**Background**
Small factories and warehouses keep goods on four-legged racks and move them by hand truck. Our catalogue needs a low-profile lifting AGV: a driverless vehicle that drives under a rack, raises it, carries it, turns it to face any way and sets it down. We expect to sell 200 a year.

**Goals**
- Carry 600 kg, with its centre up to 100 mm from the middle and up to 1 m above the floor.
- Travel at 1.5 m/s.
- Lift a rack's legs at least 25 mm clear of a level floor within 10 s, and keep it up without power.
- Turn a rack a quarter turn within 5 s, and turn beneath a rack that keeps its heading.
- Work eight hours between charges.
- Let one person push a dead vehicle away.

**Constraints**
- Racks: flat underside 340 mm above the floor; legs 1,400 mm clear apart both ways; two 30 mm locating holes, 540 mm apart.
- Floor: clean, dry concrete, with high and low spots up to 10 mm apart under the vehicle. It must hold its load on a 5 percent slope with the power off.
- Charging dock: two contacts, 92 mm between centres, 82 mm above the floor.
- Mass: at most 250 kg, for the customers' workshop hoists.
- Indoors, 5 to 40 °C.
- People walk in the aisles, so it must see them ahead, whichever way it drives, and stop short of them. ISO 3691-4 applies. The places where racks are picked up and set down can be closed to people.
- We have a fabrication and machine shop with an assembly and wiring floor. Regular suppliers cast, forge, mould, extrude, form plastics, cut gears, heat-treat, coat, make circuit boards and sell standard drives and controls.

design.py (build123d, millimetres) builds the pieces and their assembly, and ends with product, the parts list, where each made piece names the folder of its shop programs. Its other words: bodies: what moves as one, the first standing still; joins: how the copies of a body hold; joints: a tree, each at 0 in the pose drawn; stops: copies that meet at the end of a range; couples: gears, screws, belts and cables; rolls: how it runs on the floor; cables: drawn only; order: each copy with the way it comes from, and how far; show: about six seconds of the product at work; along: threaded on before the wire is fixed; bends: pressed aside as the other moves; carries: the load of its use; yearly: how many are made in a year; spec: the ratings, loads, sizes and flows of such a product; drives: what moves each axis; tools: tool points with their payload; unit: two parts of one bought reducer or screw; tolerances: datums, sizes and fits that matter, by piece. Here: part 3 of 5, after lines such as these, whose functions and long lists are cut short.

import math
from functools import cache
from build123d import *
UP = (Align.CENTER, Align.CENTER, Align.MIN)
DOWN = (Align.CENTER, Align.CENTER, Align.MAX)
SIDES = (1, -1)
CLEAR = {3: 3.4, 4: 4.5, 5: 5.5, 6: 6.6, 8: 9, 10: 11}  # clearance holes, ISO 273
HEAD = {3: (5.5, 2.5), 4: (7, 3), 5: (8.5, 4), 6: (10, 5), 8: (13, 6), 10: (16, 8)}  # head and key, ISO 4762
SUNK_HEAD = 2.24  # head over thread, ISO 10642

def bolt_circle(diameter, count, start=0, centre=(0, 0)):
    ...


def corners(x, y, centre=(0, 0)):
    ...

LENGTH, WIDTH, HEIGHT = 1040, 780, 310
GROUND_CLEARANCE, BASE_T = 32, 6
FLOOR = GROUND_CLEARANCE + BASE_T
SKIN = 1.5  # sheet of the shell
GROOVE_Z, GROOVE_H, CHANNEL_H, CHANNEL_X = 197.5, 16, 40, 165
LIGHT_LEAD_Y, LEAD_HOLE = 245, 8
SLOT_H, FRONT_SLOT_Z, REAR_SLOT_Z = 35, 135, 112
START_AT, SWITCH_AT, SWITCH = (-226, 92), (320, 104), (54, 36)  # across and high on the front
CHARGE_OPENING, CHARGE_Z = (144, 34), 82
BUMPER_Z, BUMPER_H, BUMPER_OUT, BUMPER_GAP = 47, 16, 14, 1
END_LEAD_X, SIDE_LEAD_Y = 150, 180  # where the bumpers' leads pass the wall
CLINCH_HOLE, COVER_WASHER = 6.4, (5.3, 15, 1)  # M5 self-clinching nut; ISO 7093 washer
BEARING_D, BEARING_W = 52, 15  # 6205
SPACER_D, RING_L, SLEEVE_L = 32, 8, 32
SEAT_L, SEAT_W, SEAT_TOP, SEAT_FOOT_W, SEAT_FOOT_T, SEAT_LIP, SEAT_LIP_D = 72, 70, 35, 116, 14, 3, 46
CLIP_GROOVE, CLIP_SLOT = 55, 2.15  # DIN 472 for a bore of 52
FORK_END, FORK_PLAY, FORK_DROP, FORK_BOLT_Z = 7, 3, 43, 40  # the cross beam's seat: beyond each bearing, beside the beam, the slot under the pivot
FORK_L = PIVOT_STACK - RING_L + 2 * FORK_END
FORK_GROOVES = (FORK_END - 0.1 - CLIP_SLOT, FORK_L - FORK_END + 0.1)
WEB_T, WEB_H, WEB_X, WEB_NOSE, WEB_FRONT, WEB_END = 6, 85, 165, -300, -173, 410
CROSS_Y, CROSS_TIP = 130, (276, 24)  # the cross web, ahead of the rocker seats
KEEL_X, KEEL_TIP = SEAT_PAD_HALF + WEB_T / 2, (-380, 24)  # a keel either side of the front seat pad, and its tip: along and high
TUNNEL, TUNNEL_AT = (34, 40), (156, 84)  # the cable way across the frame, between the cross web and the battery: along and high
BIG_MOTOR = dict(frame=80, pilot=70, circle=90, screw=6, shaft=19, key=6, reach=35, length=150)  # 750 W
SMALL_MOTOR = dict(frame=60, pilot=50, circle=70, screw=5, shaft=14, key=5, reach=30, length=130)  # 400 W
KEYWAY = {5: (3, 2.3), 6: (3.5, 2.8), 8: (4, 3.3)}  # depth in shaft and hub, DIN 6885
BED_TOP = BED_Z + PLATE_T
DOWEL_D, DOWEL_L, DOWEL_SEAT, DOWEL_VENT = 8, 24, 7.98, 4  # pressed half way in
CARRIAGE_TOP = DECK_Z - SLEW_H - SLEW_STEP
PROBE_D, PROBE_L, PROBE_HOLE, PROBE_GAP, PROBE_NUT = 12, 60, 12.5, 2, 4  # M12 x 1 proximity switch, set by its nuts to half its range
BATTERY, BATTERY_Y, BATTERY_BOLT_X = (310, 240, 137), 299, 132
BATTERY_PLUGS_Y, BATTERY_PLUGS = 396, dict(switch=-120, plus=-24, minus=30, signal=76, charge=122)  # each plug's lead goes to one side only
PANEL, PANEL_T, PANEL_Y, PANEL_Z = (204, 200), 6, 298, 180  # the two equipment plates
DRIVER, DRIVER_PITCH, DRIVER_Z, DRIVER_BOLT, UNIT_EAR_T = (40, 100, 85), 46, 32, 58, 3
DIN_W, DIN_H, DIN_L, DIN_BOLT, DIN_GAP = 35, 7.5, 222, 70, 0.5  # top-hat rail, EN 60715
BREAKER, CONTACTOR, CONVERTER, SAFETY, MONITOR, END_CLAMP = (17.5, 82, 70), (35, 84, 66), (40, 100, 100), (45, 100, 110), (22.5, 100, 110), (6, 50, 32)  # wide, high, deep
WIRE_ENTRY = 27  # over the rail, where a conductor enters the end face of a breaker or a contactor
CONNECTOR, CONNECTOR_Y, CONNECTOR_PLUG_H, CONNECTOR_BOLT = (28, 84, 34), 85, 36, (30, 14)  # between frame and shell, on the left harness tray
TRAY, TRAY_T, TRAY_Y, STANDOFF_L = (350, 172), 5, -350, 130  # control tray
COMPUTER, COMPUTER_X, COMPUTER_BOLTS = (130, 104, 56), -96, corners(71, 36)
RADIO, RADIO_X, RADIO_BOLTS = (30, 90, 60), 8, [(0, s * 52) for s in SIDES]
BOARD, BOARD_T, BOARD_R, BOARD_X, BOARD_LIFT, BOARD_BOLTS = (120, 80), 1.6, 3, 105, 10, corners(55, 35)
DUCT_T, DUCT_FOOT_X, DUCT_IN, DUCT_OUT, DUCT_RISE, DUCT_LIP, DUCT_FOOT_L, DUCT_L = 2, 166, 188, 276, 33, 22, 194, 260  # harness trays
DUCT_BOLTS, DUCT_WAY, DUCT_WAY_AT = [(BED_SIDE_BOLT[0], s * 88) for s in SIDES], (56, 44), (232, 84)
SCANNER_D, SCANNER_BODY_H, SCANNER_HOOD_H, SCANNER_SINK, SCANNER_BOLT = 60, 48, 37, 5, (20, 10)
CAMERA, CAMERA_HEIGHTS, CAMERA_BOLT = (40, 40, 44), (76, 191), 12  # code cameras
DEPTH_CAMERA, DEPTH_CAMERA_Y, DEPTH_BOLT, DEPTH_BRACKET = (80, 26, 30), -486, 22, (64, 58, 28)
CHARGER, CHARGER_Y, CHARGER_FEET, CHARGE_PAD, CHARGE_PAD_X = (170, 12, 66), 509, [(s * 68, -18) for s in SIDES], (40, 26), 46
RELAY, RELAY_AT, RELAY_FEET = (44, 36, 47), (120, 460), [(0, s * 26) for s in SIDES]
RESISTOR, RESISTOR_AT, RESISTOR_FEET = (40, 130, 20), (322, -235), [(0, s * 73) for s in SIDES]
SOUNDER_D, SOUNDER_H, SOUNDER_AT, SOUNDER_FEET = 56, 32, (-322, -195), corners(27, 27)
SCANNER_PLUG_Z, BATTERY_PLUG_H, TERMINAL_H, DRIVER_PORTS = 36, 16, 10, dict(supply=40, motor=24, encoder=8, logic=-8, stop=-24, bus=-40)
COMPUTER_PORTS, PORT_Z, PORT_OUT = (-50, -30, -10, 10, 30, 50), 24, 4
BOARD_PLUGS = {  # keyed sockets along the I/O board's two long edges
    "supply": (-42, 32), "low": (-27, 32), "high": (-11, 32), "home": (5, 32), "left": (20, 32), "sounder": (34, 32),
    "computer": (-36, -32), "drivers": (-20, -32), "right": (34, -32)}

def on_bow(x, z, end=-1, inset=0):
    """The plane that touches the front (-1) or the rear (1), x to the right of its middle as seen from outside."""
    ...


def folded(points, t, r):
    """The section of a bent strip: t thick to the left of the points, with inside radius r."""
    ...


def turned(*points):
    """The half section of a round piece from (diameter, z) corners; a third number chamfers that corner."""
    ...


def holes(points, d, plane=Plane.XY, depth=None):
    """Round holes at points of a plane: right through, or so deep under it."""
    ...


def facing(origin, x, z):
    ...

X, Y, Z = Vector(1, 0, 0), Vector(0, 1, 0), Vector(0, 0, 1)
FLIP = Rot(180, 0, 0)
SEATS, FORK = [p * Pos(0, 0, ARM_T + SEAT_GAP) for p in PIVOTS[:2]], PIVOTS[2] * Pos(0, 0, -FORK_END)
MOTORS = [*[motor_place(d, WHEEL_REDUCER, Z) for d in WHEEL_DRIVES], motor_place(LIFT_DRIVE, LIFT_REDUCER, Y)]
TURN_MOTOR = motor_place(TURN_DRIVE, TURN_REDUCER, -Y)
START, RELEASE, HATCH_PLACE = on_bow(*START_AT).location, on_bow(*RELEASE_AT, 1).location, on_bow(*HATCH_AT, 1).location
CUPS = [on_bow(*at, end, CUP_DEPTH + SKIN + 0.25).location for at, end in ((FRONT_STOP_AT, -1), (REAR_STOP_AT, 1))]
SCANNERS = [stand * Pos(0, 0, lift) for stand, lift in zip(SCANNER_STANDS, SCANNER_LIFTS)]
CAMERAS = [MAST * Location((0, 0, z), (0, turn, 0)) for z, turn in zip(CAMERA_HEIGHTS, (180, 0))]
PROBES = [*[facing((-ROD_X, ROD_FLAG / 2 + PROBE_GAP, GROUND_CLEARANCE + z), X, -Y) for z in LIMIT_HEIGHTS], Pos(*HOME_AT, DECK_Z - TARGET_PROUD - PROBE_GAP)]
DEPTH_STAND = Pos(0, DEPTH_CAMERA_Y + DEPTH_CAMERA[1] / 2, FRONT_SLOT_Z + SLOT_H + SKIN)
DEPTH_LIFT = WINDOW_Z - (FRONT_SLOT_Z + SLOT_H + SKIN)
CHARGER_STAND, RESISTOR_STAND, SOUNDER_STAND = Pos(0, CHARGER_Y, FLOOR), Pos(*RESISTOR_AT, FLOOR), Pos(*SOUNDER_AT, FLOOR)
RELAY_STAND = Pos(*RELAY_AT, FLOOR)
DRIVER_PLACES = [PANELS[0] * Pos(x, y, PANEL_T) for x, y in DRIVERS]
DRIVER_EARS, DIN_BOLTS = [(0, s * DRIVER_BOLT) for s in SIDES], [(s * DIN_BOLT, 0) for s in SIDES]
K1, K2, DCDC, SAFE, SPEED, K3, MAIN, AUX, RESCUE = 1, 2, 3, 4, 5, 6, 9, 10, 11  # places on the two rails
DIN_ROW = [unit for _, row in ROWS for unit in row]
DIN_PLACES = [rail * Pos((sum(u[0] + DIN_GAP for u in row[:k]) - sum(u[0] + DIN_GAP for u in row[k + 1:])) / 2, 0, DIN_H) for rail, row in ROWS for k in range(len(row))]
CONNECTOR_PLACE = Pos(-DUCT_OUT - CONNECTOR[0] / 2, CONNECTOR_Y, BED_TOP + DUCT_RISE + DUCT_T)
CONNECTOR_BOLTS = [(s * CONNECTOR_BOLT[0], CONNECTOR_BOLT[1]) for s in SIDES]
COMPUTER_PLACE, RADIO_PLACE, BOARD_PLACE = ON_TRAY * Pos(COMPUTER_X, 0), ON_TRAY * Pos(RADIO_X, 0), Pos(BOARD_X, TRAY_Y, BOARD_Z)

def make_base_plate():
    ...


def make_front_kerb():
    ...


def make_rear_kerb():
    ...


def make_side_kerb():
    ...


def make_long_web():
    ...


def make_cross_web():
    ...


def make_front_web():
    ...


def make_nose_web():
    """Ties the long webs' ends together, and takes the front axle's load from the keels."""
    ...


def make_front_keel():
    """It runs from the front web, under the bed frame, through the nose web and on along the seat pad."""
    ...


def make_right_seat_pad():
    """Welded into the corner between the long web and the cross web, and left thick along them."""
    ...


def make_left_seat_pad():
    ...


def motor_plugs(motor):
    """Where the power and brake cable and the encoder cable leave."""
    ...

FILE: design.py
def make_power_switch():
    """A rocker sunk in a black well, which snaps into the wall at z = 0."""
    with BuildPart() as switch:
        with BuildSketch():
            RectangleRounded(SWITCH[0] + 3, SWITCH[1] + 3, 4)
        extrude(amount=1)
        with BuildSketch():
            RectangleRounded(SWITCH[0] - 0.4, SWITCH[1] - 0.4, 3)
        extrude(amount=-26)
        with BuildSketch(Plane.XY.offset(1)):
            RectangleRounded(SWITCH[0] - 5, SWITCH[1] - 5, 2)
        extrude(amount=-15, mode=Mode.SUBTRACT)
        with BuildSketch(Plane.XZ):
            Polygon((-14, -14), (14, -14), (14, -7), (0, -10), (-14, -10), align=None)
        extrude(amount=10, both=True)
        with BuildSketch(Plane.YZ):
            for s in SIDES:
                Polygon(*[(s * y, z) for y, z in ((SWITCH[1] / 2 - 1, -SKIN - 0.05), (SWITCH[1] / 2 - 1, -12), (SWITCH[1] / 2 + 0.6, -SKIN - 0.05))][::s], align=None)  # barbs
        extrude(amount=4, both=True)
    return switch.part


def make_battery():
    high = BATTERY[2]
    with BuildPart() as pack:
        Box(*BATTERY, align=UP)
        fillet(pack.edges().filter_by(Axis.Z), 5)
        for y in (-85, 72):
            with BuildSketch(Plane.XZ.offset(-y)):
                with Locations((0, high)):
                    RectangleRounded(120, 64, 12)
                    RectangleRounded(102, 46, 4, mode=Mode.SUBTRACT)
            extrude(amount=5, both=True)  # handles
        with Locations(*[(x, BATTERY_PLUGS_Y - BATTERY_Y, high) for x in BATTERY_PLUGS.values()]):
            Box(36, 16, BATTERY_PLUG_H, align=UP)  # keyed, finger-safe plugs
        holes([(s * BATTERY_BOLT_X, PANEL_Y - BATTERY_Y) for s in SIDES], 5, Plane.XY.offset(high), 10)
    return pack.part


def make_servo_driver():
    wide, high, deep = DRIVER
    with BuildPart() as driver:
        Box(wide, high, deep, align=UP)
        Box(wide, 2 * DRIVER_BOLT + 14, UNIT_EAR_T, align=UP)
        with Locations(*[(wide / 2, 0, z) for z in range(12, deep - 6, 10)]):
            Box(12, high, 5, mode=Mode.SUBTRACT)  # fins
        with Locations(*[(0, y, deep) for y in DRIVER_PORTS.values()]):
            Box(30, 13, TERMINAL_H, align=UP)  # keyed plugs
        holes(DRIVER_EARS, CLEAR[4])
    return driver.part


def make_din_rail(length, bolts):
    half = [(DIN_W / 2, DIN_H - 1), (13.5, DIN_H - 1), (13.5, 0)]
    with BuildPart() as rail:
        with BuildSketch(Plane.YZ):
            add(folded([*[(-y, z) for y, z in half], *half[::-1]], 1, 0.4))
        extrude(amount=length / 2, both=True)
        holes(bolts, CLEAR[5])
    return rail.part


def make_rail_unit(size, lever=False, socket=False):
    """A housing that clips on the rail, whose face is z = 0. Control wires go into its two shoulders, power conductors into its end faces."""
    wide, high, deep = size
    with BuildPart() as unit:
        with BuildSketch(Plane.YZ):
            half = [(0, 0), (DIN_W / 2, 0), (DIN_W / 2, -1), (DIN_W / 2 - 0.7, -1), (DIN_W / 2, -5), (high / 2, -5), (high / 2, deep - 20), (22, deep - 20), (22, deep)]
            Polygon(*half, *[(-y, z) for y, z in half[:0:-1]], align=None)
        extrude(amount=wide / 2, both=True)
        if socket:
            holes([(0, 0)], wide - 5, Plane.XY.offset(deep), 14)
        else:
            with Locations((0, 4, deep)):
                Box(wide - 8, *((8, 10) if lever else (22, 1)), align=UP)
    return unit.part


def make_end_clamp():
    """Its screw draws it tight on the rail, so that the units cannot walk along."""
    wide, high, deep = END_CLAMP
    with BuildPart() as clamp:
        with BuildSketch(Plane.YZ):
            half = [(0, 0), (DIN_W / 2, 0), (DIN_W / 2, -1), (DIN_W / 2 - 0.7, -1), (DIN_W / 2, -5), (high / 2, -5), (high / 2, deep - 12), (high / 2 - 12, deep)]
            Polygon(*half, *[(-y, z) for y, z in half[:0:-1]], align=None)
        extrude(amount=wide / 2, both=True)
        holes([(0, 0)], 4, Plane.XY.offset(deep), 8)
    return clamp.part


def make_connector_socket():
    wide, long, high = CONNECTOR
    with BuildPart() as socket:
        with BuildSketch():
            RectangleRounded(wide, long, 4)
        extrude(amount=high)
        with BuildSketch(Plane.XY.offset(high)):
            RectangleRounded(wide - 6, long - 6, 2)
        extrude(amount=-12, mode=Mode.SUBTRACT)
        holes(CONNECTOR_BOLTS, 4, Plane.YZ.offset(wide / 2), 8)
    return socket.part


def make_connector_plug():
    wide, long, high = CONNECTOR
    with BuildPart() as plug:
        with BuildSketch(Plane.XY.offset(high)):
            RectangleRounded(wide, long, 4)
        extrude(amount=CONNECTOR_PLUG_H)
        fillet(plug.edges().group_by(Axis.Z)[-1], 3)
        with BuildSketch(Plane.XY.offset(high)):
            RectangleRounded(wide - 6.2, long - 6.2, 2)
        extrude(amount=-11)
        with Locations(*[(0, s * (long / 2 + 1), high + 4) for s in SIDES]):
            Box(14, 4, 8)  # the locking levers' catches
    return plug.part


def make_computer():
    _, long, high = COMPUTER
    with BuildPart() as computer:
        Box(*COMPUTER, align=UP)
        Box(2 * COMPUTER_BOLTS[0][0] + 14, long - 16, UNIT_EAR_T, align=UP)
        with Locations((0, 0, high)):
            with GridLocations(10, 0, 12, 1):
                Box(6, long, 20, mode=Mode.SUBTRACT)  # fins
        with Locations(*[(x, s * long / 2, PORT_Z) for x in COMPUTER_PORTS for s in SIDES]):
            Box(15, 2 * PORT_OUT, 13)
        holes(COMPUTER_BOLTS, CLEAR[4])
    return computer.part


def make_radio():
    with BuildPart() as radio:
        Box(*RADIO, align=UP)
        Box(RADIO[0], 2 * RADIO_BOLTS[0][1] + 14, UNIT_EAR_T, align=UP)
        with Locations(*[(0, s * 30, RADIO[2]) for s in SIDES]):
            Cylinder(4.5, 48, align=UP)  # aerials, under the plastic cover
        holes(RADIO_BOLTS, CLEAR[4])
    return radio.part

def make_charger_block():
    with BuildPart() as block:
        Box(*CHARGER, align=UP)
        with Locations(*[(x, y + 3, 0) for x, y in CHARGER_FEET]):
            Box(34, 24, UNIT_EAR_T, align=UP)
        holes(CHARGER_FEET, CLEAR[5])
        with BuildSketch(Plane.XZ.offset(-CHARGER[1] / 2)):
            with Locations(*[(s * CHARGE_PAD_X, CHARGE_Z - FLOOR) for s in SIDES]):
                RectangleRounded(*CHARGE_PAD, 3)
        extrude(amount=1, mode=Mode.SUBTRACT)
        holes([(s * CHARGE_PAD_X, CHARGE_Z - FLOOR) for s in SIDES], 8, Plane.XZ)
    return block.part


def make_charger_pad():
    with BuildPart() as pad:
        with BuildSketch():
            RectangleRounded(*CHARGE_PAD, 3)
        extrude(amount=2)
        extrude(pad.faces().sort_by(Axis.Z)[0], amount=1)
        revolve(turned((0, 0), (8, 0), (8, -CHARGER[1]), (14, -CHARGER[1]), (14, -CHARGER[1] - 6, 1), (0, -CHARGER[1] - 6)))  # stud and terminal
    return pad.part


def make_charging_relay():
    with BuildPart() as relay:
        Box(*RELAY, align=UP)
        fillet(relay.edges().filter_by(Axis.Z), 3)
        Box(20, 2 * RELAY_FEET[0][1] + 14, UNIT_EAR_T, align=UP)
        holes(RELAY_FEET, CLEAR[5])
    return relay.part


def make_resistor():
    with BuildPart() as resistor:
        Box(*RESISTOR, align=UP)
        Box(RESISTOR[0], 2 * RESISTOR_FEET[0][1] + 16, UNIT_EAR_T, align=UP)
        with Locations((0, 0, RESISTOR[2])):
            with GridLocations(7, 0, 5, 1):
                Box(3, RESISTOR[1], 5, mode=Mode.SUBTRACT)
        holes(RESISTOR_FEET, CLEAR[5])
    return resistor.part


def make_sounder():
    with BuildPart() as sounder:
        with BuildSketch():
            RectangleRounded(SOUNDER_D + 10, SOUNDER_D + 10, 6)
        extrude(amount=UNIT_EAR_T)
        revolve(turned((0, 0), (SOUNDER_D, 0), (SOUNDER_D, 12), (36, 18), (36, SOUNDER_H, 1), (0, SOUNDER_H)))
        revolve(turned((0, 0), (SOUNDER_D - 8, 0), (14, 10), (0, 10)), mode=Mode.SUBTRACT)  # the cone
        holes(SOUNDER_FEET, CLEAR[4])
    return sounder.part


# ======== Catalogue units

# ---- Emergency stop button, 22 mm, 2 NC
EMERGENCY_STOP_D = 22  # threaded body in the hole
EMERGENCY_STOP_COLLAR = 29.5  # collar diameter
EMERGENCY_STOP_COLLAR_H = 11  # collar height
EMERGENCY_STOP_HEAD = 40  # mushroom head diameter
EMERGENCY_STOP_HEAD_H = 19  # head height
EMERGENCY_STOP_RISE = 39  # head's top above the panel
EMERGENCY_STOP_TRAVEL = 5  # travel to the latch
EMERGENCY_STOP_PANEL = 2  # panel thickness that it is drawn for
EMERGENCY_STOP_MAX_PANEL = 5  # thickest panel
EMERGENCY_STOP_NUT = 29  # fixing ring diameter
EMERGENCY_STOP_NUT_H = 6  # fixing ring height
EMERGENCY_STOP_DEEP = 47  # depth behind the panel's front
EMERGENCY_STOP_BLOCK_W = 10  # width of one contact block
EMERGENCY_STOP_BLOCK_L = 38  # length of the contact blocks
EMERGENCY_STOP_BLOCKS = 2  # contact blocks side by side
EMERGENCY_STOP_SCREW = 5.5  # head of a terminal screw, turned from behind


def make_emergency_stop_body():
    with BuildPart() as body:
        Cylinder(EMERGENCY_STOP_COLLAR / 2, EMERGENCY_STOP_COLLAR_H, align=UP)
        fillet(body.edges().group_by(Axis.Z)[-1], 1.2)
        Cylinder(EMERGENCY_STOP_D / 2, EMERGENCY_STOP_MAX_PANEL + EMERGENCY_STOP_NUT_H + 2, rotation=(180, 0, 0), align=UP)
        with Locations((0, 0, EMERGENCY_STOP_COLLAR_H)):
            Cylinder(0.41 * EMERGENCY_STOP_D + 0.15, 2 * EMERGENCY_STOP_TRAVEL + 2, mode=Mode.SUBTRACT)  # the head's stem slides here
    return body.part


def make_emergency_stop_head():
    with BuildPart() as head:
        with Locations((0, 0, EMERGENCY_STOP_RISE - EMERGENCY_STOP_HEAD_H / 2)):
            Cylinder(EMERGENCY_STOP_HEAD / 2, EMERGENCY_STOP_HEAD_H)
        fillet(head.edges().group_by(Axis.Z)[-1], 0.5 * EMERGENCY_STOP_HEAD_H)
        fillet(head.edges().group_by(Axis.Z)[0], 1.5)
        with Locations((0, 0, EMERGENCY_STOP_COLLAR_H - 0.8)):
            Cylinder(0.41 * EMERGENCY_STOP_D, EMERGENCY_STOP_RISE - EMERGENCY_STOP_COLLAR_H - 2, align=UP)
        with BuildSketch(Plane.XY.offset(EMERGENCY_STOP_RISE)):  # arrows that show the way to turn
            for a in (0, 120, 240):
                SlotArc(CenterArc((0, 0), 0.19 * EMERGENCY_STOP_HEAD, a, 60), 0.035 * EMERGENCY_STOP_HEAD)
                with Locations(Location((0.19 * EMERGENCY_STOP_HEAD * math.cos(math.radians(a)), 0.19 * EMERGENCY_STOP_HEAD * math.sin(math.radians(a)), 0), (0, 0, a + 30))):
                    RegularPolygon(0.07 * EMERGENCY_STOP_HEAD, 3)
        extrude(amount=-0.7, mode=Mode.SUBTRACT)
    return head.part


def make_emergency_stop_nut():
    with BuildPart() as nut:
        with Locations((0, 0, -EMERGENCY_STOP_PANEL - EMERGENCY_STOP_NUT_H / 2)):
            Cylinder(EMERGENCY_STOP_NUT / 2, EMERGENCY_STOP_NUT_H)
            with PolarLocations(EMERGENCY_STOP_NUT / 2, 12):
                Cylinder(0.05 * EMERGENCY_STOP_NUT, EMERGENCY_STOP_NUT_H, mode=Mode.SUBTRACT)
            Cylinder(EMERGENCY_STOP_D / 2, EMERGENCY_STOP_NUT_H, mode=Mode.SUBTRACT)
    return nut.part


def make_emergency_stop_contacts():
    top = -EMERGENCY_STOP_MAX_PANEL - EMERGENCY_STOP_NUT_H - 2
    with BuildPart() as contacts:
        with Locations((0, 0, top - 3)):
            Box(EMERGENCY_STOP_COLLAR, EMERGENCY_STOP_COLLAR, 6)  # coupling on the body's end
        fillet(contacts.edges().filter_by(Axis.Z), 2)
        with Locations((0, 0, (top - 6 - EMERGENCY_STOP_DEEP) / 2)):
            with GridLocations(EMERGENCY_STOP_BLOCK_W, 0, EMERGENCY_STOP_BLOCKS, 1):
                Box(EMERGENCY_STOP_BLOCK_W - 0.3, EMERGENCY_STOP_BLOCK_L, EMERGENCY_STOP_DEEP + top - 6)
        with GridLocations(EMERGENCY_STOP_BLOCK_W, EMERGENCY_STOP_BLOCK_L, EMERGENCY_STOP_BLOCKS, 2):
            with Locations((0, 0, 8 - EMERGENCY_STOP_DEEP)):
                Box(4.5, 12, 4.5, mode=Mode.SUBTRACT)  # the wire goes in at the block's end
        with GridLocations(EMERGENCY_STOP_BLOCK_W, EMERGENCY_STOP_BLOCK_L - 10, EMERGENCY_STOP_BLOCKS, 2):
            with Locations((0, 0, -EMERGENCY_STOP_DEEP)):
                Cylinder(EMERGENCY_STOP_SCREW / 2 + 0.5, 6, mode=Mode.SUBTRACT)
            with Locations((0, 0, 2.2 - EMERGENCY_STOP_DEEP)):
                Cylinder(EMERGENCY_STOP_SCREW / 2, 2.4)  # terminal screw, sunk
            with Locations((0, 0, 1 - EMERGENCY_STOP_DEEP)):
                Box(EMERGENCY_STOP_SCREW, 1, 1.6, mode=Mode.SUBTRACT)
    return contacts.part


# ---- Lit push button, 22 mm
PANEL_PUSH_BUTTON_BARREL = 22  # barrel thread, major diameter
PANEL_PUSH_BUTTON_HEAD = 25  # head diameter
PANEL_PUSH_BUTTON_HEAD_H = 2.2  # head height
PANEL_PUSH_BUTTON_BUTTON = 17  # button diameter
PANEL_PUSH_BUTTON_RAISE = 0.3  # how far the button stands above the head
PANEL_PUSH_BUTTON_TRAVEL = 3  # button travel
PANEL_PUSH_BUTTON_THREAD_L = 16  # threaded length behind the panel's front
PANEL_PUSH_BUTTON_DEPTH = 30  # depth behind the panel's front, without the tabs
PANEL_PUSH_BUTTON_TABS = [[-5.5, 0], [0, 0], [5.5, 0], [0, -5.5], [0, 5.5]]  # tabs' places, x and y
PANEL_PUSH_BUTTON_TAB_L = 7  # tab length
PANEL_PUSH_BUTTON_NUT = 25  # nut across flats
PANEL_PUSH_BUTTON_PANEL = 2  # panel thickness for which the nut is drawn
PANEL_PUSH_BUTTON_RING = 19.4  # diameter of the light ring


def make_panel_push_button_body():
    with BuildPart() as body:
        with Locations((0, 0, PANEL_PUSH_BUTTON_HEAD_H / 2)):
            Cylinder(PANEL_PUSH_BUTTON_HEAD / 2, PANEL_PUSH_BUTTON_HEAD_H)
        chamfer(body.edges().sort_by(Axis.Z)[-1], 0.8)
        with Locations((0, 0, -PANEL_PUSH_BUTTON_THREAD_L / 2)):
            Cylinder(PANEL_PUSH_BUTTON_BARREL / 2, PANEL_PUSH_BUTTON_THREAD_L)
        with Locations((0, 0, -PANEL_PUSH_BUTTON_DEPTH / 2)):
            Cylinder(PANEL_PUSH_BUTTON_BARREL / 2 - 1, PANEL_PUSH_BUTTON_DEPTH)  # plastic switch block
        with Locations(*[(x, y, -PANEL_PUSH_BUTTON_DEPTH - PANEL_PUSH_BUTTON_TAB_L / 2) for x, y in PANEL_PUSH_BUTTON_TABS]):
            Box(0.5, 2.8, PANEL_PUSH_BUTTON_TAB_L)
        with Locations(*[Location((x, y, -PANEL_PUSH_BUTTON_DEPTH - PANEL_PUSH_BUTTON_TAB_L + 2), (0, 90, 0)) for x, y in PANEL_PUSH_BUTTON_TABS]):
            Cylinder(0.6, 1, mode=Mode.SUBTRACT)
        with Locations((0, 0, PANEL_PUSH_BUTTON_HEAD_H)):
            Cylinder(PANEL_PUSH_BUTTON_RING / 2, 0.5, mode=Mode.SUBTRACT)
        with Locations((0, 0, PANEL_PUSH_BUTTON_HEAD_H - 2.6 - PANEL_PUSH_BUTTON_TRAVEL)):
            Cylinder(PANEL_PUSH_BUTTON_BUTTON / 2 + 0.1, 9, align=UP, mode=Mode.SUBTRACT)
    return body.part


def make_panel_push_button_button():
    with BuildPart() as button:
        with Locations((0, 0, PANEL_PUSH_BUTTON_HEAD_H - 2.5)):
            Cylinder(PANEL_PUSH_BUTTON_BUTTON / 2, 2.5 + PANEL_PUSH_BUTTON_RAISE, align=UP)
        fillet(button.edges().sort_by(Axis.Z)[-1], 0.25)
    return button.part


def make_panel_push_button_nut():
    with BuildPart() as nut:
        with BuildSketch(Plane.XY.offset(-PANEL_PUSH_BUTTON_PANEL)):
            RegularPolygon(PANEL_PUSH_BUTTON_NUT / 2, 6, major_radius=False)
            Circle(PANEL_PUSH_BUTTON_BARREL / 2 + 0.04, mode=Mode.SUBTRACT)
        extrude(amount=-3)
    return nut.part


# ---- Key switch, 22 mm, with its key out
KEY_SWITCH_BEZEL = 30  # bezel diameter
KEY_SWITCH_RIM = 9  # bezel height above the panel
KEY_SWITCH_FACE = 19  # diameter of the turning part in the bezel
KEY_SWITCH_DEPTH = 45  # depth behind the panel's front, without wires


def make_key_switch_head():
    with BuildPart() as head:
        revolve(turned((0, -16), (22, -16), (22, 0), (KEY_SWITCH_BEZEL, 0), (KEY_SWITCH_BEZEL, KEY_SWITCH_RIM, 1.5), (KEY_SWITCH_FACE + 0.3, KEY_SWITCH_RIM), (KEY_SWITCH_FACE + 0.3, 2), (0, 2)))
        with Locations((0, 11.5, 0)):
            Box(3, 2.4, SKIN - 0.2, align=DOWN)  # lug that sits in the hole's notch
    return head.part


def make_key_switch_nut():
    with BuildPart() as nut:
        Cylinder(14.3, 5, align=DOWN)
        holes([(0, 0)], 22)
        holes(bolt_circle(29.2, 12), 2.4)  # grips for the ring spanner
    return nut.part


def make_key_switch_lock():
    with BuildPart() as lock:
        revolve(turned((0, 2), (KEY_SWITCH_FACE, 2), (KEY_SWITCH_FACE, KEY_SWITCH_RIM + 1.5, 0.6), (0, KEY_SWITCH_RIM + 1.5)))
        with Locations((0, 0, 4)):
            Box(2, 8, KEY_SWITCH_RIM, align=UP, mode=Mode.SUBTRACT)  # keyway
    return lock.part


def make_key_switch_contacts():
    with BuildPart() as block:
        with Locations((0, 0, -16)):
            Box(30, 34, 8)  # carrier, clamped on the barrel
        holes([(0, 0)], 22.1, Plane.XY.offset(-12), 4)
        with Locations(*[(s * 10, 0, -20) for s in SIDES]):
            Box(9.8, 40, KEY_SWITCH_DEPTH - 20, align=DOWN)
        holes(corners(10, 15), 6.6, Plane.XY.offset(3 - KEY_SWITCH_DEPTH), 3)  # terminal screws
    return block.part


# ---- Grease nipple DIN 71412 A M6
GREASE_NIPPLE_D = 6  # thread, major diameter
GREASE_NIPPLE_DEEP = 5.5  # length of the thread
GREASE_NIPPLE_AF = 7  # hexagon, across flats
GREASE_NIPPLE_BODY = 3  # height of the hexagon
GREASE_NIPPLE_ANGLE = 0  # the head's lean from the thread's axis
GREASE_NIPPLE_Z = 3  # height at which the head's axis leaves the thread's
GREASE_NIPPLE_OUT = 0  # along the head's axis to its foot
GREASE_NIPPLE_HEAD = 6.5  # diameter of the head's bead, which the coupler grips


def make_grease_nipple_nipple():
    lean = math.radians(GREASE_NIPPLE_ANGLE)
    along = (math.sin(lean), 0, math.cos(lean))
    with BuildPart() as nipple:
        Cylinder(GREASE_NIPPLE_D / 2, GREASE_NIPPLE_DEEP, align=(Align.CENTER, Align.CENTER, Align.MAX))
        chamfer(nipple.edges().group_by(Axis.Z)[0], 0.6)
        with BuildSketch():
            RegularPolygon(GREASE_NIPPLE_AF / 2, 6, major_radius=False, rotation=30)  # a flat faces +x
        extrude(amount=GREASE_NIPPLE_BODY)
        with BuildSketch(Plane(origin=(0, 0, GREASE_NIPPLE_Z), x_dir=(along[2], 0, -along[0]), z_dir=(0, -1, 0))):  # half the head
            f = GREASE_NIPPLE_OUT
            Polygon((0, 0), (3, 0), (3, f), (2.45, f + 1.4), (2.45, f + 2.8), (GREASE_NIPPLE_HEAD / 2, f + 3.8), (GREASE_NIPPLE_HEAD / 2, f + 4.9), (1.6, f + 7.5), (0, f + 7.5), align=None)
        revolve(axis=Axis((0, 0, GREASE_NIPPLE_Z), along))
        with Locations(Plane(origin=(0, 0, GREASE_NIPPLE_Z), x_dir=(along[2], 0, -along[0]), z_dir=along).offset(GREASE_NIPPLE_OUT + 7.5)):
            Cylinder(1, 1, mode=Mode.SUBTRACT)
            with Locations((0, 0, -0.9)):
                Sphere(0.9)  # the ball that closes it
        with Locations((0, 0, -GREASE_NIPPLE_DEEP)):
            Cylinder(1.25, GREASE_NIPPLE_DEEP + GREASE_NIPPLE_Z, align=(Align.CENTER, Align.CENTER, Align.MIN), mode=Mode.SUBTRACT)
    return nipple.part


# ---- Thrust bearing 51120
THRUST_BALL_BEARING_BORE = 100  # bore of the shaft washer
THRUST_BALL_BEARING_OD = 135  # outside diameter of the housing washer
THRUST_BALL_BEARING_H = 25  # height
THRUST_BALL_BEARING_HB = 102  # bore of the housing washer, clear of the shaft
THRUST_BALL_BEARING_R = 1  # smallest corner radius of the washers
THRUST_BALL_BEARING_BALL = 13.493  # ball diameter
THRUST_BALL_BEARING_N = 24  # balls


def thrust_ball_bearing_helper(bore, outside):
    with BuildPart() as washer:
        Cylinder(outside / 2, (THRUST_BALL_BEARING_H - 0.55 * THRUST_BALL_BEARING_BALL) / 2, align=UP)
        Cylinder(bore / 2, THRUST_BALL_BEARING_H, mode=Mode.SUBTRACT)
        fillet(washer.edges().filter_by(GeomType.CIRCLE).group_by(Axis.Z)[0], THRUST_BALL_BEARING_R)
        with Locations((0, 0, THRUST_BALL_BEARING_H / 2 + 0.02 * THRUST_BALL_BEARING_BALL - 0.02)):
            Torus((THRUST_BALL_BEARING_BORE + THRUST_BALL_BEARING_OD) / 4, 0.52 * THRUST_BALL_BEARING_BALL, mode=Mode.SUBTRACT)  # the groove that the balls run in
    return washer.part


def make_thrust_ball_bearing_housing_washer():
    return thrust_ball_bearing_helper(THRUST_BALL_BEARING_HB, THRUST_BALL_BEARING_OD)


def make_thrust_ball_bearing_balls():
    with BuildPart() as balls:
        Cylinder((THRUST_BALL_BEARING_BORE + THRUST_BALL_BEARING_OD) / 4 + 0.58 * THRUST_BALL_BEARING_BALL, 0.35 * THRUST_BALL_BEARING_BALL)  # the cage
        Cylinder((THRUST_BALL_BEARING_BORE + THRUST_BALL_BEARING_OD) / 4 - 0.58 * THRUST_BALL_BEARING_BALL, THRUST_BALL_BEARING_H, mode=Mode.SUBTRACT)
        with PolarLocations((THRUST_BALL_BEARING_BORE + THRUST_BALL_BEARING_OD) / 4, THRUST_BALL_BEARING_N):
            Sphere(THRUST_BALL_BEARING_BALL / 2)
    return Pos(0, 0, THRUST_BALL_BEARING_H / 2) * balls.part


def make_thrust_ball_bearing_shaft_washer():
    return Location((0, 0, THRUST_BALL_BEARING_H), (180, 0, 0)) * thrust_ball_bearing_helper(THRUST_BALL_BEARING_BORE, THRUST_BALL_BEARING_OD - 0.2)


# ---- Circlip DIN 471 100 x 3
EXTERNAL_CIRCLIP_T = 3  # ring thickness
EXTERNAL_CIRCLIP_LUG = 9.6  # height of the lugs, across the ring
EXTERNAL_CIRCLIP_B = 9  # ring's width opposite the gap
EXTERNAL_CIRCLIP_HOLE = 3.5  # plier holes
EXTERNAL_CIRCLIP_WIDE = 7.0  # width of a lug, along the ring
EXTERNAL_CIRCLIP_GROOVE = 96.5  # groove diameter
EXTERNAL_CIRCLIP_GAP = 9.8  # gap between the lugs, fitted


def make_external_circlip_ring():
    inner = EXTERNAL_CIRCLIP_GROOVE / 2  # it sits on the groove's floor
    across = EXTERNAL_CIRCLIP_GAP / 2 + EXTERNAL_CIRCLIP_WIDE / 2  # from the middle to a plier hole
    with BuildPart() as ring:
        with BuildSketch() as flat:
            with Locations((0, 0.2 * EXTERNAL_CIRCLIP_B)):
                Circle(inner + 0.8 * EXTERNAL_CIRCLIP_B)  # off centre: the ring thins towards its lugs
            with Locations((-across, -0.6 * inner), (across, -0.6 * inner)):
                Rectangle(EXTERNAL_CIRCLIP_WIDE, inner + EXTERNAL_CIRCLIP_LUG, align=(Align.CENTER, Align.MAX))
            Circle(inner + EXTERNAL_CIRCLIP_LUG, mode=Mode.INTERSECT)
            Circle(inner, mode=Mode.SUBTRACT)
            Rectangle(EXTERNAL_CIRCLIP_GAP, inner + 2 * EXTERNAL_CIRCLIP_LUG, align=(Align.CENTER, Align.MAX), mode=Mode.SUBTRACT)
            fillet(flat.vertices(), 0.15 * EXTERNAL_CIRCLIP_B)
            down = math.sqrt((inner + EXTERNAL_CIRCLIP_LUG - EXTERNAL_CIRCLIP_HOLE) ** 2 - across**2)
            with Locations((-across, -down), (across, -down)):
                Circle(EXTERNAL_CIRCLIP_HOLE / 2, mode=Mode.SUBTRACT)  # for the pliers
        extrude(amount=EXTERNAL_CIRCLIP_T)
    return ring.part


# ---- Circlip DIN 472 52 x 2
INTERNAL_CIRCLIP_T = 2  # ring thickness
INTERNAL_CIRCLIP_LUG = 6.7  # height of the lugs, across the ring
INTERNAL_CIRCLIP_B = 4.7  # ring's width opposite the gap
INTERNAL_CIRCLIP_HOLE = 2.5  # plier holes
INTERNAL_CIRCLIP_GROOVE = 55  # groove diameter
INTERNAL_CIRCLIP_GAP = 7.6  # gap between the lugs, fitted


def make_internal_circlip_ring():
    outer = INTERNAL_CIRCLIP_GROOVE / 2  # it presses on the groove's floor
    reach, across = outer - INTERNAL_CIRCLIP_LUG + INTERNAL_CIRCLIP_HOLE, INTERNAL_CIRCLIP_GAP / 2 + INTERNAL_CIRCLIP_HOLE  # a plier hole from the middle of the ring, and of the gap
    turn = math.asin(across / reach)
    with BuildPart() as ring:
        with BuildSketch() as flat:
            Circle(outer + INTERNAL_CIRCLIP_B)
            with Locations((0, -0.2 * INTERNAL_CIRCLIP_B)):
                Circle(outer - 0.8 * INTERNAL_CIRCLIP_B, mode=Mode.SUBTRACT)  # off centre: the ring thins towards its lugs
            with Locations(Location((0, 0, 0), (0, 0, math.degrees(turn)))):
                with Locations((-INTERNAL_CIRCLIP_GAP / 4, -outer)):
                    Rectangle(2 * INTERNAL_CIRCLIP_HOLE + INTERNAL_CIRCLIP_GAP / 2, 2 * INTERNAL_CIRCLIP_LUG)
            mirror(about=Plane.YZ)
            Circle(outer, mode=Mode.INTERSECT)
            Rectangle(INTERNAL_CIRCLIP_GAP, 2 * outer, align=(Align.CENTER, Align.MAX), mode=Mode.SUBTRACT)
            fillet(flat.vertices(), 0.2 * INTERNAL_CIRCLIP_B)
            with Locations(*[(side * across, -reach * math.cos(turn)) for side in (-1, 1)]):
                Circle(INTERNAL_CIRCLIP_HOLE / 2, mode=Mode.SUBTRACT)  # for the pliers
        extrude(amount=INTERNAL_CIRCLIP_T)
    return ring.part


# ======== Fasteners


def hex_socket(key, top, depth):
    with BuildSketch(Plane.XY.offset(top)) as socket:
        RegularPolygon(key / 2, 6, major_radius=False)
    extrude(socket.sketch, amount=-depth, mode=Mode.SUBTRACT)


@cache
def make_cap_screw(d, length):
    head, key = HEAD[d]
    with BuildPart() as screw:
        revolve(turned((0, -length), (d, -length, 0.5), (d, 0), (head, 0), (head, d, d / 10), (0, d)))
        hex_socket(key, d, 0.55 * d)
    return screw.part


@cache
def make_button_screw(d, length):
    head, high = {5: 9.5, 6: 10.5, 8: 14}[d], 0.55 * d
    with BuildPart() as screw:
        revolve(turned((0, -length), (d, -length, 0.5), (d, 0), (head, 0), (head, 0.15 * high), (0.8 * head, 0.65 * high), (0.5 * head, high), (0, high)))
        hex_socket(min(d - 2, 5), high, 0.7 * high)
    return screw.part


def make_sunk_screw(d, length):
    head = SUNK_HEAD * d
    with BuildPart() as screw:
        revolve(turned((0, -length), (d, -length, d / 10), (d, (d - head) / 2), (head, 0), (0, 0)))
        hex_socket(min(d - 2, 5), 0, 0.375 * d)
    return screw.part


def make_set_screw(d, length):
    with BuildPart() as screw:
        revolve(turned((0, -length), (d, -length, 0.6), (d, 0), (0, 0)))
        hex_socket(d / 2, 0, 2.3)
    return screw.part


def make_nut(d, across, high, collar=0):
    with BuildPart() as nut:
        with BuildSketch():
            RegularPolygon(across / 2, 6, major_radius=False)
        extrude(amount=high)
        if collar:
            Cylinder(across / 2 - 1, high + collar, align=UP)
        holes([(0, 0)], d)
    return nut.part


def make_clinch_nut():
    with BuildPart() as nut:
        revolve(turned((5, -0.9), (CLINCH_HOLE, -0.9), (CLINCH_HOLE, 0), (8.7, 0), (8.7, 2), (5, 2)))
    return nut.part


def make_dowel():
    with BuildPart() as dowel:
        revolve(turned((0, 0), (DOWEL_D, 0, 0.8), (DOWEL_D, DOWEL_L, 0.8), (0, DOWEL_L)))
    return dowel.part


def make_standoff():
    with BuildPart() as standoff:
        with BuildSketch():
            RegularPolygon(6.5, 6, major_radius=False)
        extrude(amount=STANDOFF_L)
        Cylinder(3, BASE_T, align=DOWN)
        holes([(0, 0)], 6, Plane.XY.offset(STANDOFF_L), 14)
    return standoff.part


# ======== Harness


def at(place, *point):
    return tuple((place * Pos(*point)).position)


def cable(d, colour, *way):
    """A cable along corner points, each rounded to over three diameters. A body's name among them holds for the points after it."""
    body, points = "frame", []
    for item in way:
        body, points = (item, points) if isinstance(item, str) else (body, [*points, (body, Vector(item))])
    runs = [b - a for (_, a), (_, b) in zip(points, points[1:])]
    through = [[points[0][0], points[0][1], runs[0].normalized()]]
    for (body, corner), before, after in zip(points[1:], runs, runs[1:]):
        cut = 3.3 * d * math.tan(math.radians(before.get_angle(after)) / 2)
        cut = min(max(cut, 2 * d), *[run.length / (1.02 if run in (runs[0], runs[-1]) else 2.02) for run in (before, after)])
        through += [[body, corner - before.normalized() * cut, before.normalized()], [body, corner + after.normalized() * cut, after.normalized()]]
    through.append([points[-1][0], points[-1][1], runs[-1].normalized()])
    through = [p for p, q in zip(through, [*through[1:], None]) if q is None or (q[1] - p[1]).length > 1.5]
    return {"d": d, "finish": f"{colour} rubber", "through": [[b, [round(v, 2) for v in p], [round(v, 3) for v in w]] for b, p, w in through]}


def moved(point, x=None, y=None, z=None):
    return tuple(old if new is None else new for old, new in zip(point, (x, y, z)))


def driver_port(k, name, aside=0):
    return at(DRIVER_PLACES[k], aside, DRIVER_PORTS[name], DRIVER[2] + TERMINAL_H)


def terminal(k, row, aside=0):
    """On the upper (1) or lower (-1) shoulder of a unit on the rail."""
    return at(DIN_PLACES[k], aside, row * 32, DIN_ROW[k][2] - 20)


def end_face(k, row, aside=0):
    """In the top (1) or the bottom (-1) of a breaker or a contactor."""
    return at(DIN_PLACES[k], aside, row * DIN_ROW[k][1] / 2, WIRE_ENTRY)


def battery_plug(name, aside=0):
    return (BATTERY_PLUGS[name] + aside, BATTERY_PLUGS_Y, FLOOR + BATTERY[2] + BATTERY_PLUG_H)


def from_battery(name, z, aside=0):
    plug = battery_plug(name, aside)
    return [plug, moved(plug, z=z)]


def computer_port(k, end):
    return at(COMPUTER_PLACE, COMPUTER_PORTS[k], end * (COMPUTER[1] / 2 + PORT_OUT), PORT_Z)


def to_board(name, z):
    plug = at(BOARD_PLACE, *BOARD_PLUGS[name], BOARD_T)
    return [moved(plug, z=z), plug]


def over_tray(name, lane):
    """Across, behind the control tray, and down to a socket on the board."""
    above, plug = to_board(name, 214 + 6 * (lane % 3))
    return [(-170, -256 - 7 * (lane // 3), above[2]), moved(above, y=-256 - 7 * (lane // 3)), above, plug]


def jumper(d, colour, a, b, **out):
    return cable(d, colour, a, moved(a, **out), moved(b, **out), b)


def left_lane(lane):
    x = -196 - 6 * lane
    return [(x, DUCT_L / 2 + 34 - 6 * lane, SHELF + 3), (x, -215, SHELF + 3)]


def forward(start, lane):
    """From a terminal on the rail, along the left harness tray."""
    x = -318 - 6 * lane
    return [start, moved(start, x=x), moved(start, x=x, y=184 - 6 * lane), *left_lane(lane)]


def wheel_leads(s, body, ways):
    """Power, encoder and brake, along the harness tray to a wheel's motor, with slack for the rocker."""
    power, encoder = (at(MOTORS[s < 0], *plug) for plug in motor_plugs(BIG_MOTOR))
    leads = zip((8, 6, 4), ("orange", "green", "brown"), ways, (power, encoder, moved(power, x=power[0] + s * 8)), (228, 250, 205))
    return [cable(d, colour, *way, moved(way[-1], y=-100), body, moved(end, z=z), end) for d, colour, way, end, z in leads]


def from_driver(k, name, x, y, aside=0):
    port = driver_port(k, name, aside)
    return [port, moved(port, x=x), moved(port, x=x, y=y)]


def tunnel(y, layer):
    """From right to left under the bed frame's rear rail, in the lower (0) or the upper (1) layer."""
    x, top, z = 206 - 12 * layer, 162 + 12 * layer, TUNNEL_AT[1] + 8 * (2 * layer - 1)
    return [(x, y, top), (x, y, z), (-x, y, z), (-x, y, top)]


def to_port(port, x, lane):
    """From the nearer end of a lane of the tunnel out to x, and in to a port on an equipment plate."""
    return [moved(lane[0 if x > 0 else -1], x=x), moved(port, x=x), port]


def from_port(port, x, lane):
    return [*to_port(port, x, lane)[::-1], *(lane if x > 0 else lane[::-1])]


def across(start, x_from, lane, x_to, end):
    return [*from_port(start, x_from, lane), *to_port(end, x_to, lane)]


def up_through_tray(lane, x):
    """From the end of a lane, forward under the harness tray and up through its opening."""
    y, z = lane[0][1:]
    return [(x, y, z), (x, DUCT_WAY_AT[1] + 14, z), (x, DUCT_WAY_AT[1] - 22, SHELF + 8)]


def on_wall(x, z, end, inset=0):
    return tuple(on_bow(x, z, end, inset).origin)


def to_plug(end, lane):
    """Along the shell's left wall from the front (-1) or the rear (1), and in to the shell's plug."""
    y, z = CONNECTOR_Y + 24 * end, SHELF + CONNECTOR[2] + 5 + 6 * lane
    return [(-WALL_LANE, 270 * end, z), (-WALL_LANE, y, z), (-DUCT_OUT - CONNECTOR[0], y, z)]


def front_loom(lane, *xs):
    """Clipped under the front slot's floor, and round the left corner."""
    side = 6 * lane - WALL_LANE - 2
    return [*[on_wall(x, FRONT_LOOM, -1, 14 + 7 * lane) for x in (*xs, -300)], (side, -458 + 6 * lane, FRONT_LOOM), (side, -300, FRONT_LOOM), *to_plug(-1, lane)]


def rear_loom(lane, *xs):
    """Clipped on the rear slot's roof, and round the left corner."""
    side = 6 * lane - WALL_LANE - 2
    return [*[on_wall(x, REAR_LOOM, 1, 14 + 7 * lane) for x in (*xs, 300)], (side, 458 - 6 * lane, REAR_LOOM), (side, 350, REAR_LOOM), *to_plug(1, lane)]


SHELF = BED_TOP + DUCT_RISE + DUCT_T
# No cable crosses over the battery: with its five plugs pulled and its retainers off, it lifts straight out.
REAR_LANE, WALL_LANE = 408, 378  # inside the rear slot's roof; along the shell's wall
FRONT_LOOM, REAR_LOOM = FRONT_SLOT_Z - SKIN - 4, REAR_SLOT_Z + SLOT_H + SKIN + 4  # the heights of the shell's loom

def harness():
    lift, turn = ([at(place, *p) for p in motor_plugs(motor)] for place, motor in ((MOTORS[2], BIG_MOTOR), (TURN_MOTOR, SMALL_MOTOR)))
    sockets = [at(place, SCANNER_D / 2 + TERMINAL_H, 0, SCANNER_PLUG_Z) for place in SCANNERS]
    tails = [at(place, 0, 0, -PROBE_L) for place in PROBES]
    lenses = [at(place, 9, -CAMERA[1] / 2 - 6.5, z) for place, z in zip(CAMERAS, (10, -10))]
    light = lambda s, k: (s * (WIDTH / 2 - SKIN), k * LIGHT_LEAD_Y, GROOVE_Z)
    under_safety = at(DIN_PLACES[SAFE], 0, -SAFETY[1] / 2, 20)
    plus, minus, rear_stop, front_stop = driver_port(0, "supply", -8), driver_port(3, "supply", 8), at(CUPS[1], 5, -14, -39), at(CUPS[0], 5, 14, -39)
    feed, main, first, second = end_face(MAIN, -1), end_face(MAIN, 1, -3), end_face(K1, 1), end_face(K2, 1)
    control, rescue = end_face(AUX, -1), end_face(RESCUE, 1)
    bus, right_brake, left_motor, left_encoder = (tunnel(y, 1) for y in (169, 163, 151, 143))
    left_brake, rescue_in, converter_minus = terminal(K3, 1, 8), terminal(K3, 1, -3), terminal(DCDC, 1, 8)
    start, switch, key = on_wall(*START_AT, -1, 36), on_wall(*SWITCH_AT, -1, 26), at(RELEASE, 10, -20, -36)
    socket = [at(CONNECTOR_PLACE, x, CONNECTOR[1] / 2, z) for x, z in ((-6, 26), (-6, 14), (7, 28), (7, 20))]  # buttons, edges, power switch, key
    resistor, radio = at(RESISTOR_STAND, 12, RESISTOR[1] / 2, 11), at(RADIO_PLACE, 0, -RADIO[1] / 2, PORT_Z)
    dock = [(s * CHARGE_PAD_X, CHARGER_Y - CHARGER[1] / 2 - 6, CHARGE_Z) for s in SIDES]
    relay = [at(RELAY_STAND, s * RELAY[0] / 2, y, z) for s, y, z in ((1, 6, 30), (-1, 6, 30), (1, -10, 42))]  # in, out, coil
    depth, sounder = at(DEPTH_STAND, -DEPTH_CAMERA[0] / 2, -DEPTH_CAMERA[1] / 2, DEPTH_LIFT), at(SOUNDER_STAND, 0, 0, SOUNDER_H)
    chain = lambda d, colour, name: [jumper(d, colour, driver_port(k, name, 8), driver_port(k + 1, name, -8), x=286) for k in range(3)]
    return [
        # 48 V: battery, breaker, two contactors, drivers, braking resistor, converter, dock contacts
        cable(6, "red", *from_battery("plus", 216), (BATTERY_PLUGS["plus"], feed[1], 216), (BATTERY_PLUGS["plus"], feed[1], 155), moved(feed, z=155), feed),
        cable(6, "red", main, moved(main, z=279), moved(main, x=first[0], z=279), moved(first, z=279), first),
        jumper(3, "red", end_face(MAIN, 1, 3), end_face(AUX, 1, 5), z=269),
        jumper(6, "red", end_face(K1, -1, -4), end_face(K2, -1, 4), z=148),
        cable(6, "red", second, moved(second, z=277), moved(bus[-1], z=277), *bus[-2:0:-1], moved(bus[0], z=plus[2]), moved(bus[0], x=292, z=plus[2]), moved(plus, x=292), plus),
        cable(6, "black", *from_battery("minus", 252), (90, REAR_LANE + 7, 252), (240, REAR_LANE + 7, 252), (292, REAR_LANE + 7, 252), moved(minus, x=292), minus),
        *[jumper(6, colour, driver_port(k, "supply", aside), driver_port(k + 1, "supply", aside), x=x) for k in range(3) for colour, aside, x in (("red", -8, 292), ("black", 8, 304))],
        cable(5, "white", driver_port(0, "supply"), moved(driver_port(0, "supply"), x=314, z=262), (314, 150, 262), (298, -100, 242), (resistor[0], -150, 160), moved(resistor, y=-150), resistor),
        cable(3, "red", control, moved(control, z=160), moved(control, x=-250, z=160), (-294, 400, 200), moved(terminal(DCDC, 1, -8), x=-294), terminal(DCDC, 1, -8)),
        cable(3, "black", *from_port(driver_port(0, "supply", 13), 316, tunnel(158, 1)), (-356, 158, 174), moved(converter_minus, x=-356, z=268), moved(converter_minus, x=-296, z=268), moved(converter_minus, x=-296), converter_minus),
        cable(6, "red", *from_battery("charge", 216, 9), (182, 415, 216), (182, 415, relay[0][2]), moved(relay[0], x=182), relay[0]),
        cable(6, "red", relay[1], moved(dock[0], y=relay[1][1]), dock[0]),
        cable(3, "grey", *from_battery("signal", 204), (110, 413, 204), (173, 415, 204), (173, 415, relay[2][2]), moved(relay[2], x=173), relay[2]),
        cable(6, "black", *from_battery("charge", 226, -9), (192, 415, 226), (192, 415, 100), (172, 428, 55), moved(dock[1], y=428, z=55), moved(dock[1], y=466), dock[1]),
        # Motors: power and encoder. The wheels' brakes are wired through the release relay, the two others in the power cables
        *wheel_leads(-1, "left rocker", [[*from_port(driver_port(0, "motor"), 297, left_motor), *up_through_tray(left_motor, -256)],
                                         [*from_port(driver_port(0, "encoder"), 304, left_encoder), *up_through_tray(left_encoder, -244)],
                                         [left_brake, moved(left_brake, x=-292), (-266, 150, 230), (-266, 90, SHELF + 5)]]),
        *wheel_leads(1, "right rocker", [[*from_driver(1, "motor", 312, 165), (254, 165, 222), (254, 110, SHELF + 5)], [*from_driver(1, "encoder", 311, 152), (266, 152, 210), (266, 110, SHELF + 5)],
                                         [*from_port(terminal(K3, -1, 6), -285, right_brake)[:-1], moved(right_brake[0], z=210), (214, 120, SHELF + 5), (214, 56, SHELF + 5), (242, 10, SHELF + 5)]]),
        *[cable(4, "brown", *across(driver_port(k, "motor", -10), 289 + 20 * k, tunnel(169 - 4.5 * k, 0), -290 - 5 * k, terminal(K3, -1, -6 * k))) for k in (0, 1)],
        cable(8, "orange", *from_driver(2, "motor", 322, 146), (226, 146, 240), (226, 92, 240), (226, 92, lift[0][2]), moved(lift[0], y=92), lift[0]),
        cable(6, "green", *from_driver(2, "encoder", 318, 120), (240, 120, 220), (240, 74, 220), (240, 74, lift[1][2]), (113, 74, lift[1][2]), (113, -22, lift[1][2]), moved(lift[1], y=-52), lift[1]),
        cable(8, "orange", *from_driver(3, "motor", 332, 60), (208, 20, 236), (208, -70, SHELF + 5), (212, -170, 238), (250, -290, 238), "carriage", moved(turn[0], y=-284), turn[0]),
        cable(6, "green", *from_driver(3, "encoder", 326, 110), (300, 46, 226), (197, 40, 220), (197, -90, SHELF + 5), (199, -180, 218), (232, -272, 218), "carriage", moved(turn[1], y=-270), turn[1]),
        # 24 V: safety controller, computer, I/O board, the drivers' logic and brakes, and the release relay, which the rescue socket feeds too
        jumper(4, "grey", terminal(SAFE, 1, 21), terminal(K3, 1, -8), x=-298),
        cable(4, "grey", rescue, moved(rescue, z=273), (-150, 430, 273), (-280, 404, 273), moved(rescue_in, x=-288, z=273), moved(rescue_in, x=-288), rescue_in),
        jumper(3, "grey", terminal(DCDC, -1, 13), terminal(SAFE, -1, -12), x=-292),
        cable(5, "grey", *forward(terminal(DCDC, -1, 5), 3), (-214, -250, 196), moved(computer_port(2, 1), y=-250), computer_port(2, 1)),
        cable(4, "grey", *forward(terminal(DCDC, -1, -5), 4), *over_tray("supply", 0)),
        cable(5, "grey", *across(driver_port(0, "logic", -8), 313, tunnel(144, 0), -349, terminal(DCDC, -1, -15))), *chain(4, "grey", "logic"),
        # Stop circuit: two channels to the drivers' quick stop and safe torque off, and to the contactors' coils; wheel speeds; scanners
        cable(5, "yellow", *across(driver_port(0, "stop", -8), 303, tunnel(150, 0), -311, terminal(SAFE, -1, 18))), *chain(4, "yellow", "stop"),
        *[jumper(3, "yellow", terminal(SAFE, 1, aside), terminal(k, 1, 12), x=x) for k, aside, x in ((K1, -12, -322), (K2, -18, -310))],
        *[cable(4, "green", *across(driver_port(k, "encoder", -10), 283 + 15 * k, tunnel(160 - 4.5 * k, 0), -300 - 5 * k, terminal(SPEED, -1, 5 - 10 * k))) for k in (0, 1)],
        cable(5, "yellow", *forward(terminal(SAFE, -1, 10), 0), (-200, -296, 157), (378, -296, 157), (378, -300, sockets[0][2]), moved(sockets[0], x=378), sockets[0]),
        cable(5, "yellow", *forward(terminal(SAFE, -1, -6), 2), (-258, -290, 180), (-258, -290, 140), (-258, -330, sockets[1][2]), moved(sockets[1], x=-258), sockets[1]),
        cable(5, "yellow", sockets[2], moved(sockets[2], x=-194), (-194, 412, sockets[2][2]), (-194, 412, 142), moved(under_safety, z=142), under_safety),
        # From the shell connector's socket: buttons, contact edges, power switch, brake release key
        *[cable(7, "yellow", plug, moved(plug, y=160), (x, 190, 244), moved(terminal(SAFE, 1, aside), x=x), terminal(SAFE, 1, aside)) for plug, x, aside in zip(socket, (-322, -336), (14, 2))],
        cable(4, "black", socket[2], moved(socket[2], y=150), (-283, 180, 267), (-250, 210, 267), (-250, REAR_LANE, 267), (-160, REAR_LANE, 256), *from_battery("switch", 256)[::-1]),
        cable(4, "yellow", socket[3], moved(socket[3], y=160), moved(terminal(K3, 1, 3), x=-296), terminal(K3, 1, 3)),
        # The shell's loom, which ends in its plug: every button and each contact edge has its own cores
        cable(3, "black", on_wall(END_LEAD_X, BUMPER_Z, -1), on_wall(END_LEAD_X, BUMPER_Z, -1, 16), *front_loom(0, END_LEAD_X, 0, -150)),
        cable(4, "black", switch, on_wall(*SWITCH_AT, -1, 44), on_wall(SWITCH_AT[0], FRONT_LOOM, -1, 44), *front_loom(1, 200, 0, -150)),
        cable(4, "yellow", front_stop, moved(front_stop, z=FRONT_LOOM), *front_loom(2, 150, 0, -150)),
        cable(4, "yellow", start, on_wall(*START_AT, -1, 50), on_wall(START_AT[0], FRONT_LOOM, -1, 50), *front_loom(3)),
        cable(3, "black", (-WIDTH / 2, -SIDE_LEAD_Y, BUMPER_Z), (-370, -SIDE_LEAD_Y, BUMPER_Z), (-370, -SIDE_LEAD_Y, 253), *to_plug(-1, 4)[1:]),
        cable(3, "black", (WIDTH / 2, SIDE_LEAD_Y, BUMPER_Z), (372, SIDE_LEAD_Y, BUMPER_Z), (372, SIDE_LEAD_Y, REAR_LOOM), (WALL_LANE, 458, REAR_LOOM), *rear_loom(0, -300, -150, 0, 150)),
        cable(4, "yellow", key, moved(key, z=REAR_LOOM), *rear_loom(1, 20, 150)),
        cable(4, "yellow", rear_stop, moved(rear_stop, z=REAR_LOOM), on_wall(0, REAR_LOOM, 1, 56), *rear_loom(2, 150)),
        cable(3, "black", on_wall(END_LEAD_X, BUMPER_Z, 1), on_wall(END_LEAD_X, BUMPER_Z, 1, 16), on_wall(END_LEAD_X, 104, 1, 16), on_wall(300, 104, 1, 16), (-WALL_LANE, 458, 104), (-362, 340, 104), *to_plug(1, 3)),
        # Ethernet and USB; the depth camera, which is on the shell, unplugs at the computer
        cable(5, "blue", *forward(terminal(SAFE, -1, 2), 1), (-202, -240, 217), moved(computer_port(3, 1), y=-244, z=217), computer_port(3, 1)),
        *[cable(5, "blue", plug, moved(plug, z=z), (x, -52, z), (x, -238, z), moved(computer_port(k, 1), y=-238), computer_port(k, 1)) for plug, z, x, k in zip(lenses, (76, 66), (-146, -136), (0, 1))],
        cable(4, "blue", depth, moved(depth, x=computer_port(4, -1)[0]), moved(computer_port(4, -1), y=-446), computer_port(4, -1)),
        jumper(5, "blue", radio, computer_port(5, -1), y=-426),
        # CAN: computer, I/O board, drivers, battery
        cable(4, "purple", computer_port(3, -1), moved(computer_port(3, -1), y=-428), moved(computer_port(3, -1), y=-428, z=224), (40, -428, 224), *to_board("computer", 210)),
        cable(4, "purple", *to_board("drivers", 218)[::-1], (220, -360, 218), (290, -290, 206), (288, 130, 200), (276, 166, 192), moved(driver_port(0, "bus", -8), x=283, y=194), moved(driver_port(0, "bus", -8), x=283), driver_port(0, "bus", -8)),
        *chain(4, "purple", "bus"),
        cable(4, "purple", *from_driver(3, "bus", 286, 405, 8), (210, 405, 172), (176, 405, 238), *from_battery("signal", 238, 9)[::-1]),
        # Switches, lights and sounder on the I/O board; the lights, which are on the shell, unplug there
        *[cable(3, "black", tail, moved(tail, y=y), moved(tail, y=y, z=z), (x, y, z), (x, y, SHELF + 15), (x, 20, SHELF + 15), (x, -140, SHELF + 15), (x + 20, -225, SHELF + 18), *over_tray(name, lane))
          for tail, y, x, z, name, lane in zip(tails, (92, 100), (-228, -234), (76, 90), ("low", "high"), (1, 2))],
        cable(3, "black", "carriage", tails[2], moved(tails[2], z=185), (-100, -246, 185), "frame", (-50, -276, 210), moved(to_board("home", 210)[0], y=-280), *to_board("home", 210)),
        cable(4, "grey", light(-1, -1), moved(light(-1, -1), x=-345), (-300, -263, 220), *over_tray("left", 4)),
        cable(4, "grey", light(1, -1), moved(light(1, -1), x=340), (300, -350, 228), *to_board("right", 228)),
        *[cable(3, "grey", light(s, -1), moved(light(s, -1), x=s * 372), (s * 380, -170, GROOVE_Z), (s * 380, 170, GROOVE_Z), moved(light(s, 1), x=s * 372), light(s, 1)) for s in SIDES],
        cable(3, "grey", sounder, moved(sounder, z=226), (-290, -263, 226), *over_tray("sounder", 5)),
    ]


# ======== Assembly


def on(places, points, z, under=False):
    """The places of screws whose heads bear at height z over these points of each place."""
    return [place * Pos(x, y, z) * (FLIP if under else Pos()) for place in places for x, y in points]


def from_behind(places, points, y):
    """The same for screws that go in along -y, at points (x, z)."""
    return [place * Location((x, y, z), (-90, 0, 0)) for place in places for x, z in points]


def copies(piece, places):
    return [place * piece for place in places]


def shifted(places, z):
    return [place * Pos(0, 0, z) for place in places]


def key_place(place, diameter, width, z):
    return place * facing((diameter / 2 - KEYWAY[width][0], 0, z), Z, X)


if __name__ == "__main__":
    HERE, ON_FLOOR, ON_BED, ON_CARRIAGE = [Pos()], Pos(0, 0, FLOOR), Pos(0, 0, BED_TOP), Pos(0, 0, CARRIAGE_TOP)
    HALVES = [Rot(0, 0, turn) for turn in (0, 180)]
    BEARINGS = [*[seat * Pos(0, 0, SEAT_LIP + k * (BEARING_W + SLEEVE_L)) for seat in SEATS for k in (0, 1)], *[FORK * Pos(0, 0, z) for z in (FORK_END, FORK_L - FORK_END - BEARING_W)]]
    FORK_CLIPS = [FORK * Pos(0, 0, z) for z in (FORK_GROOVES[0] + CLIP_SLOT - INTERNAL_CIRCLIP_T, FORK_GROOVES[1])]
    assembly = Compound(children=[
        Pos(0, 0, GROUND_CLEARANCE) * make_base_plate(),  # Base plate-1
        ON_FLOOR * make_front_kerb(),  # Front kerb-1
        *copies(make_rear_kerb(), [ON_FLOOR, Location((0, 0, FLOOR + BASE_T), (0, 180, 0))]),  # Rear kerb
        *copies(make_side_kerb(), shifted(HALVES, FLOOR)),  # Side kerb
        *copies(make_long_web(), [facing((s * WEB_X - WEB_T / 2, 0, FLOOR), Y, X) for s in SIDES]),  # Long web
        facing((0, CROSS_Y + WEB_T / 2, FLOOR), X, -Y) * make_cross_web(),  # Cross web-1
        facing((0, WEB_FRONT + WEB_T / 2, FLOOR), X, -Y) * make_front_web(),  # Front web-1
        *copies(make_front_keel(), [facing((s * KEEL_X - WEB_T / 2, 0, FLOOR), Y, X) for s in SIDES]),  # Front keel
        facing((0, WEB_NOSE + WEB_T / 2, FLOOR), X, -Y) * make_nose_web(),  # Nose web-1
        ON_FLOOR * make_right_seat_pad(),  # Right seat pad-1
        ON_FLOOR * make_left_seat_pad(),  # Left seat pad-1
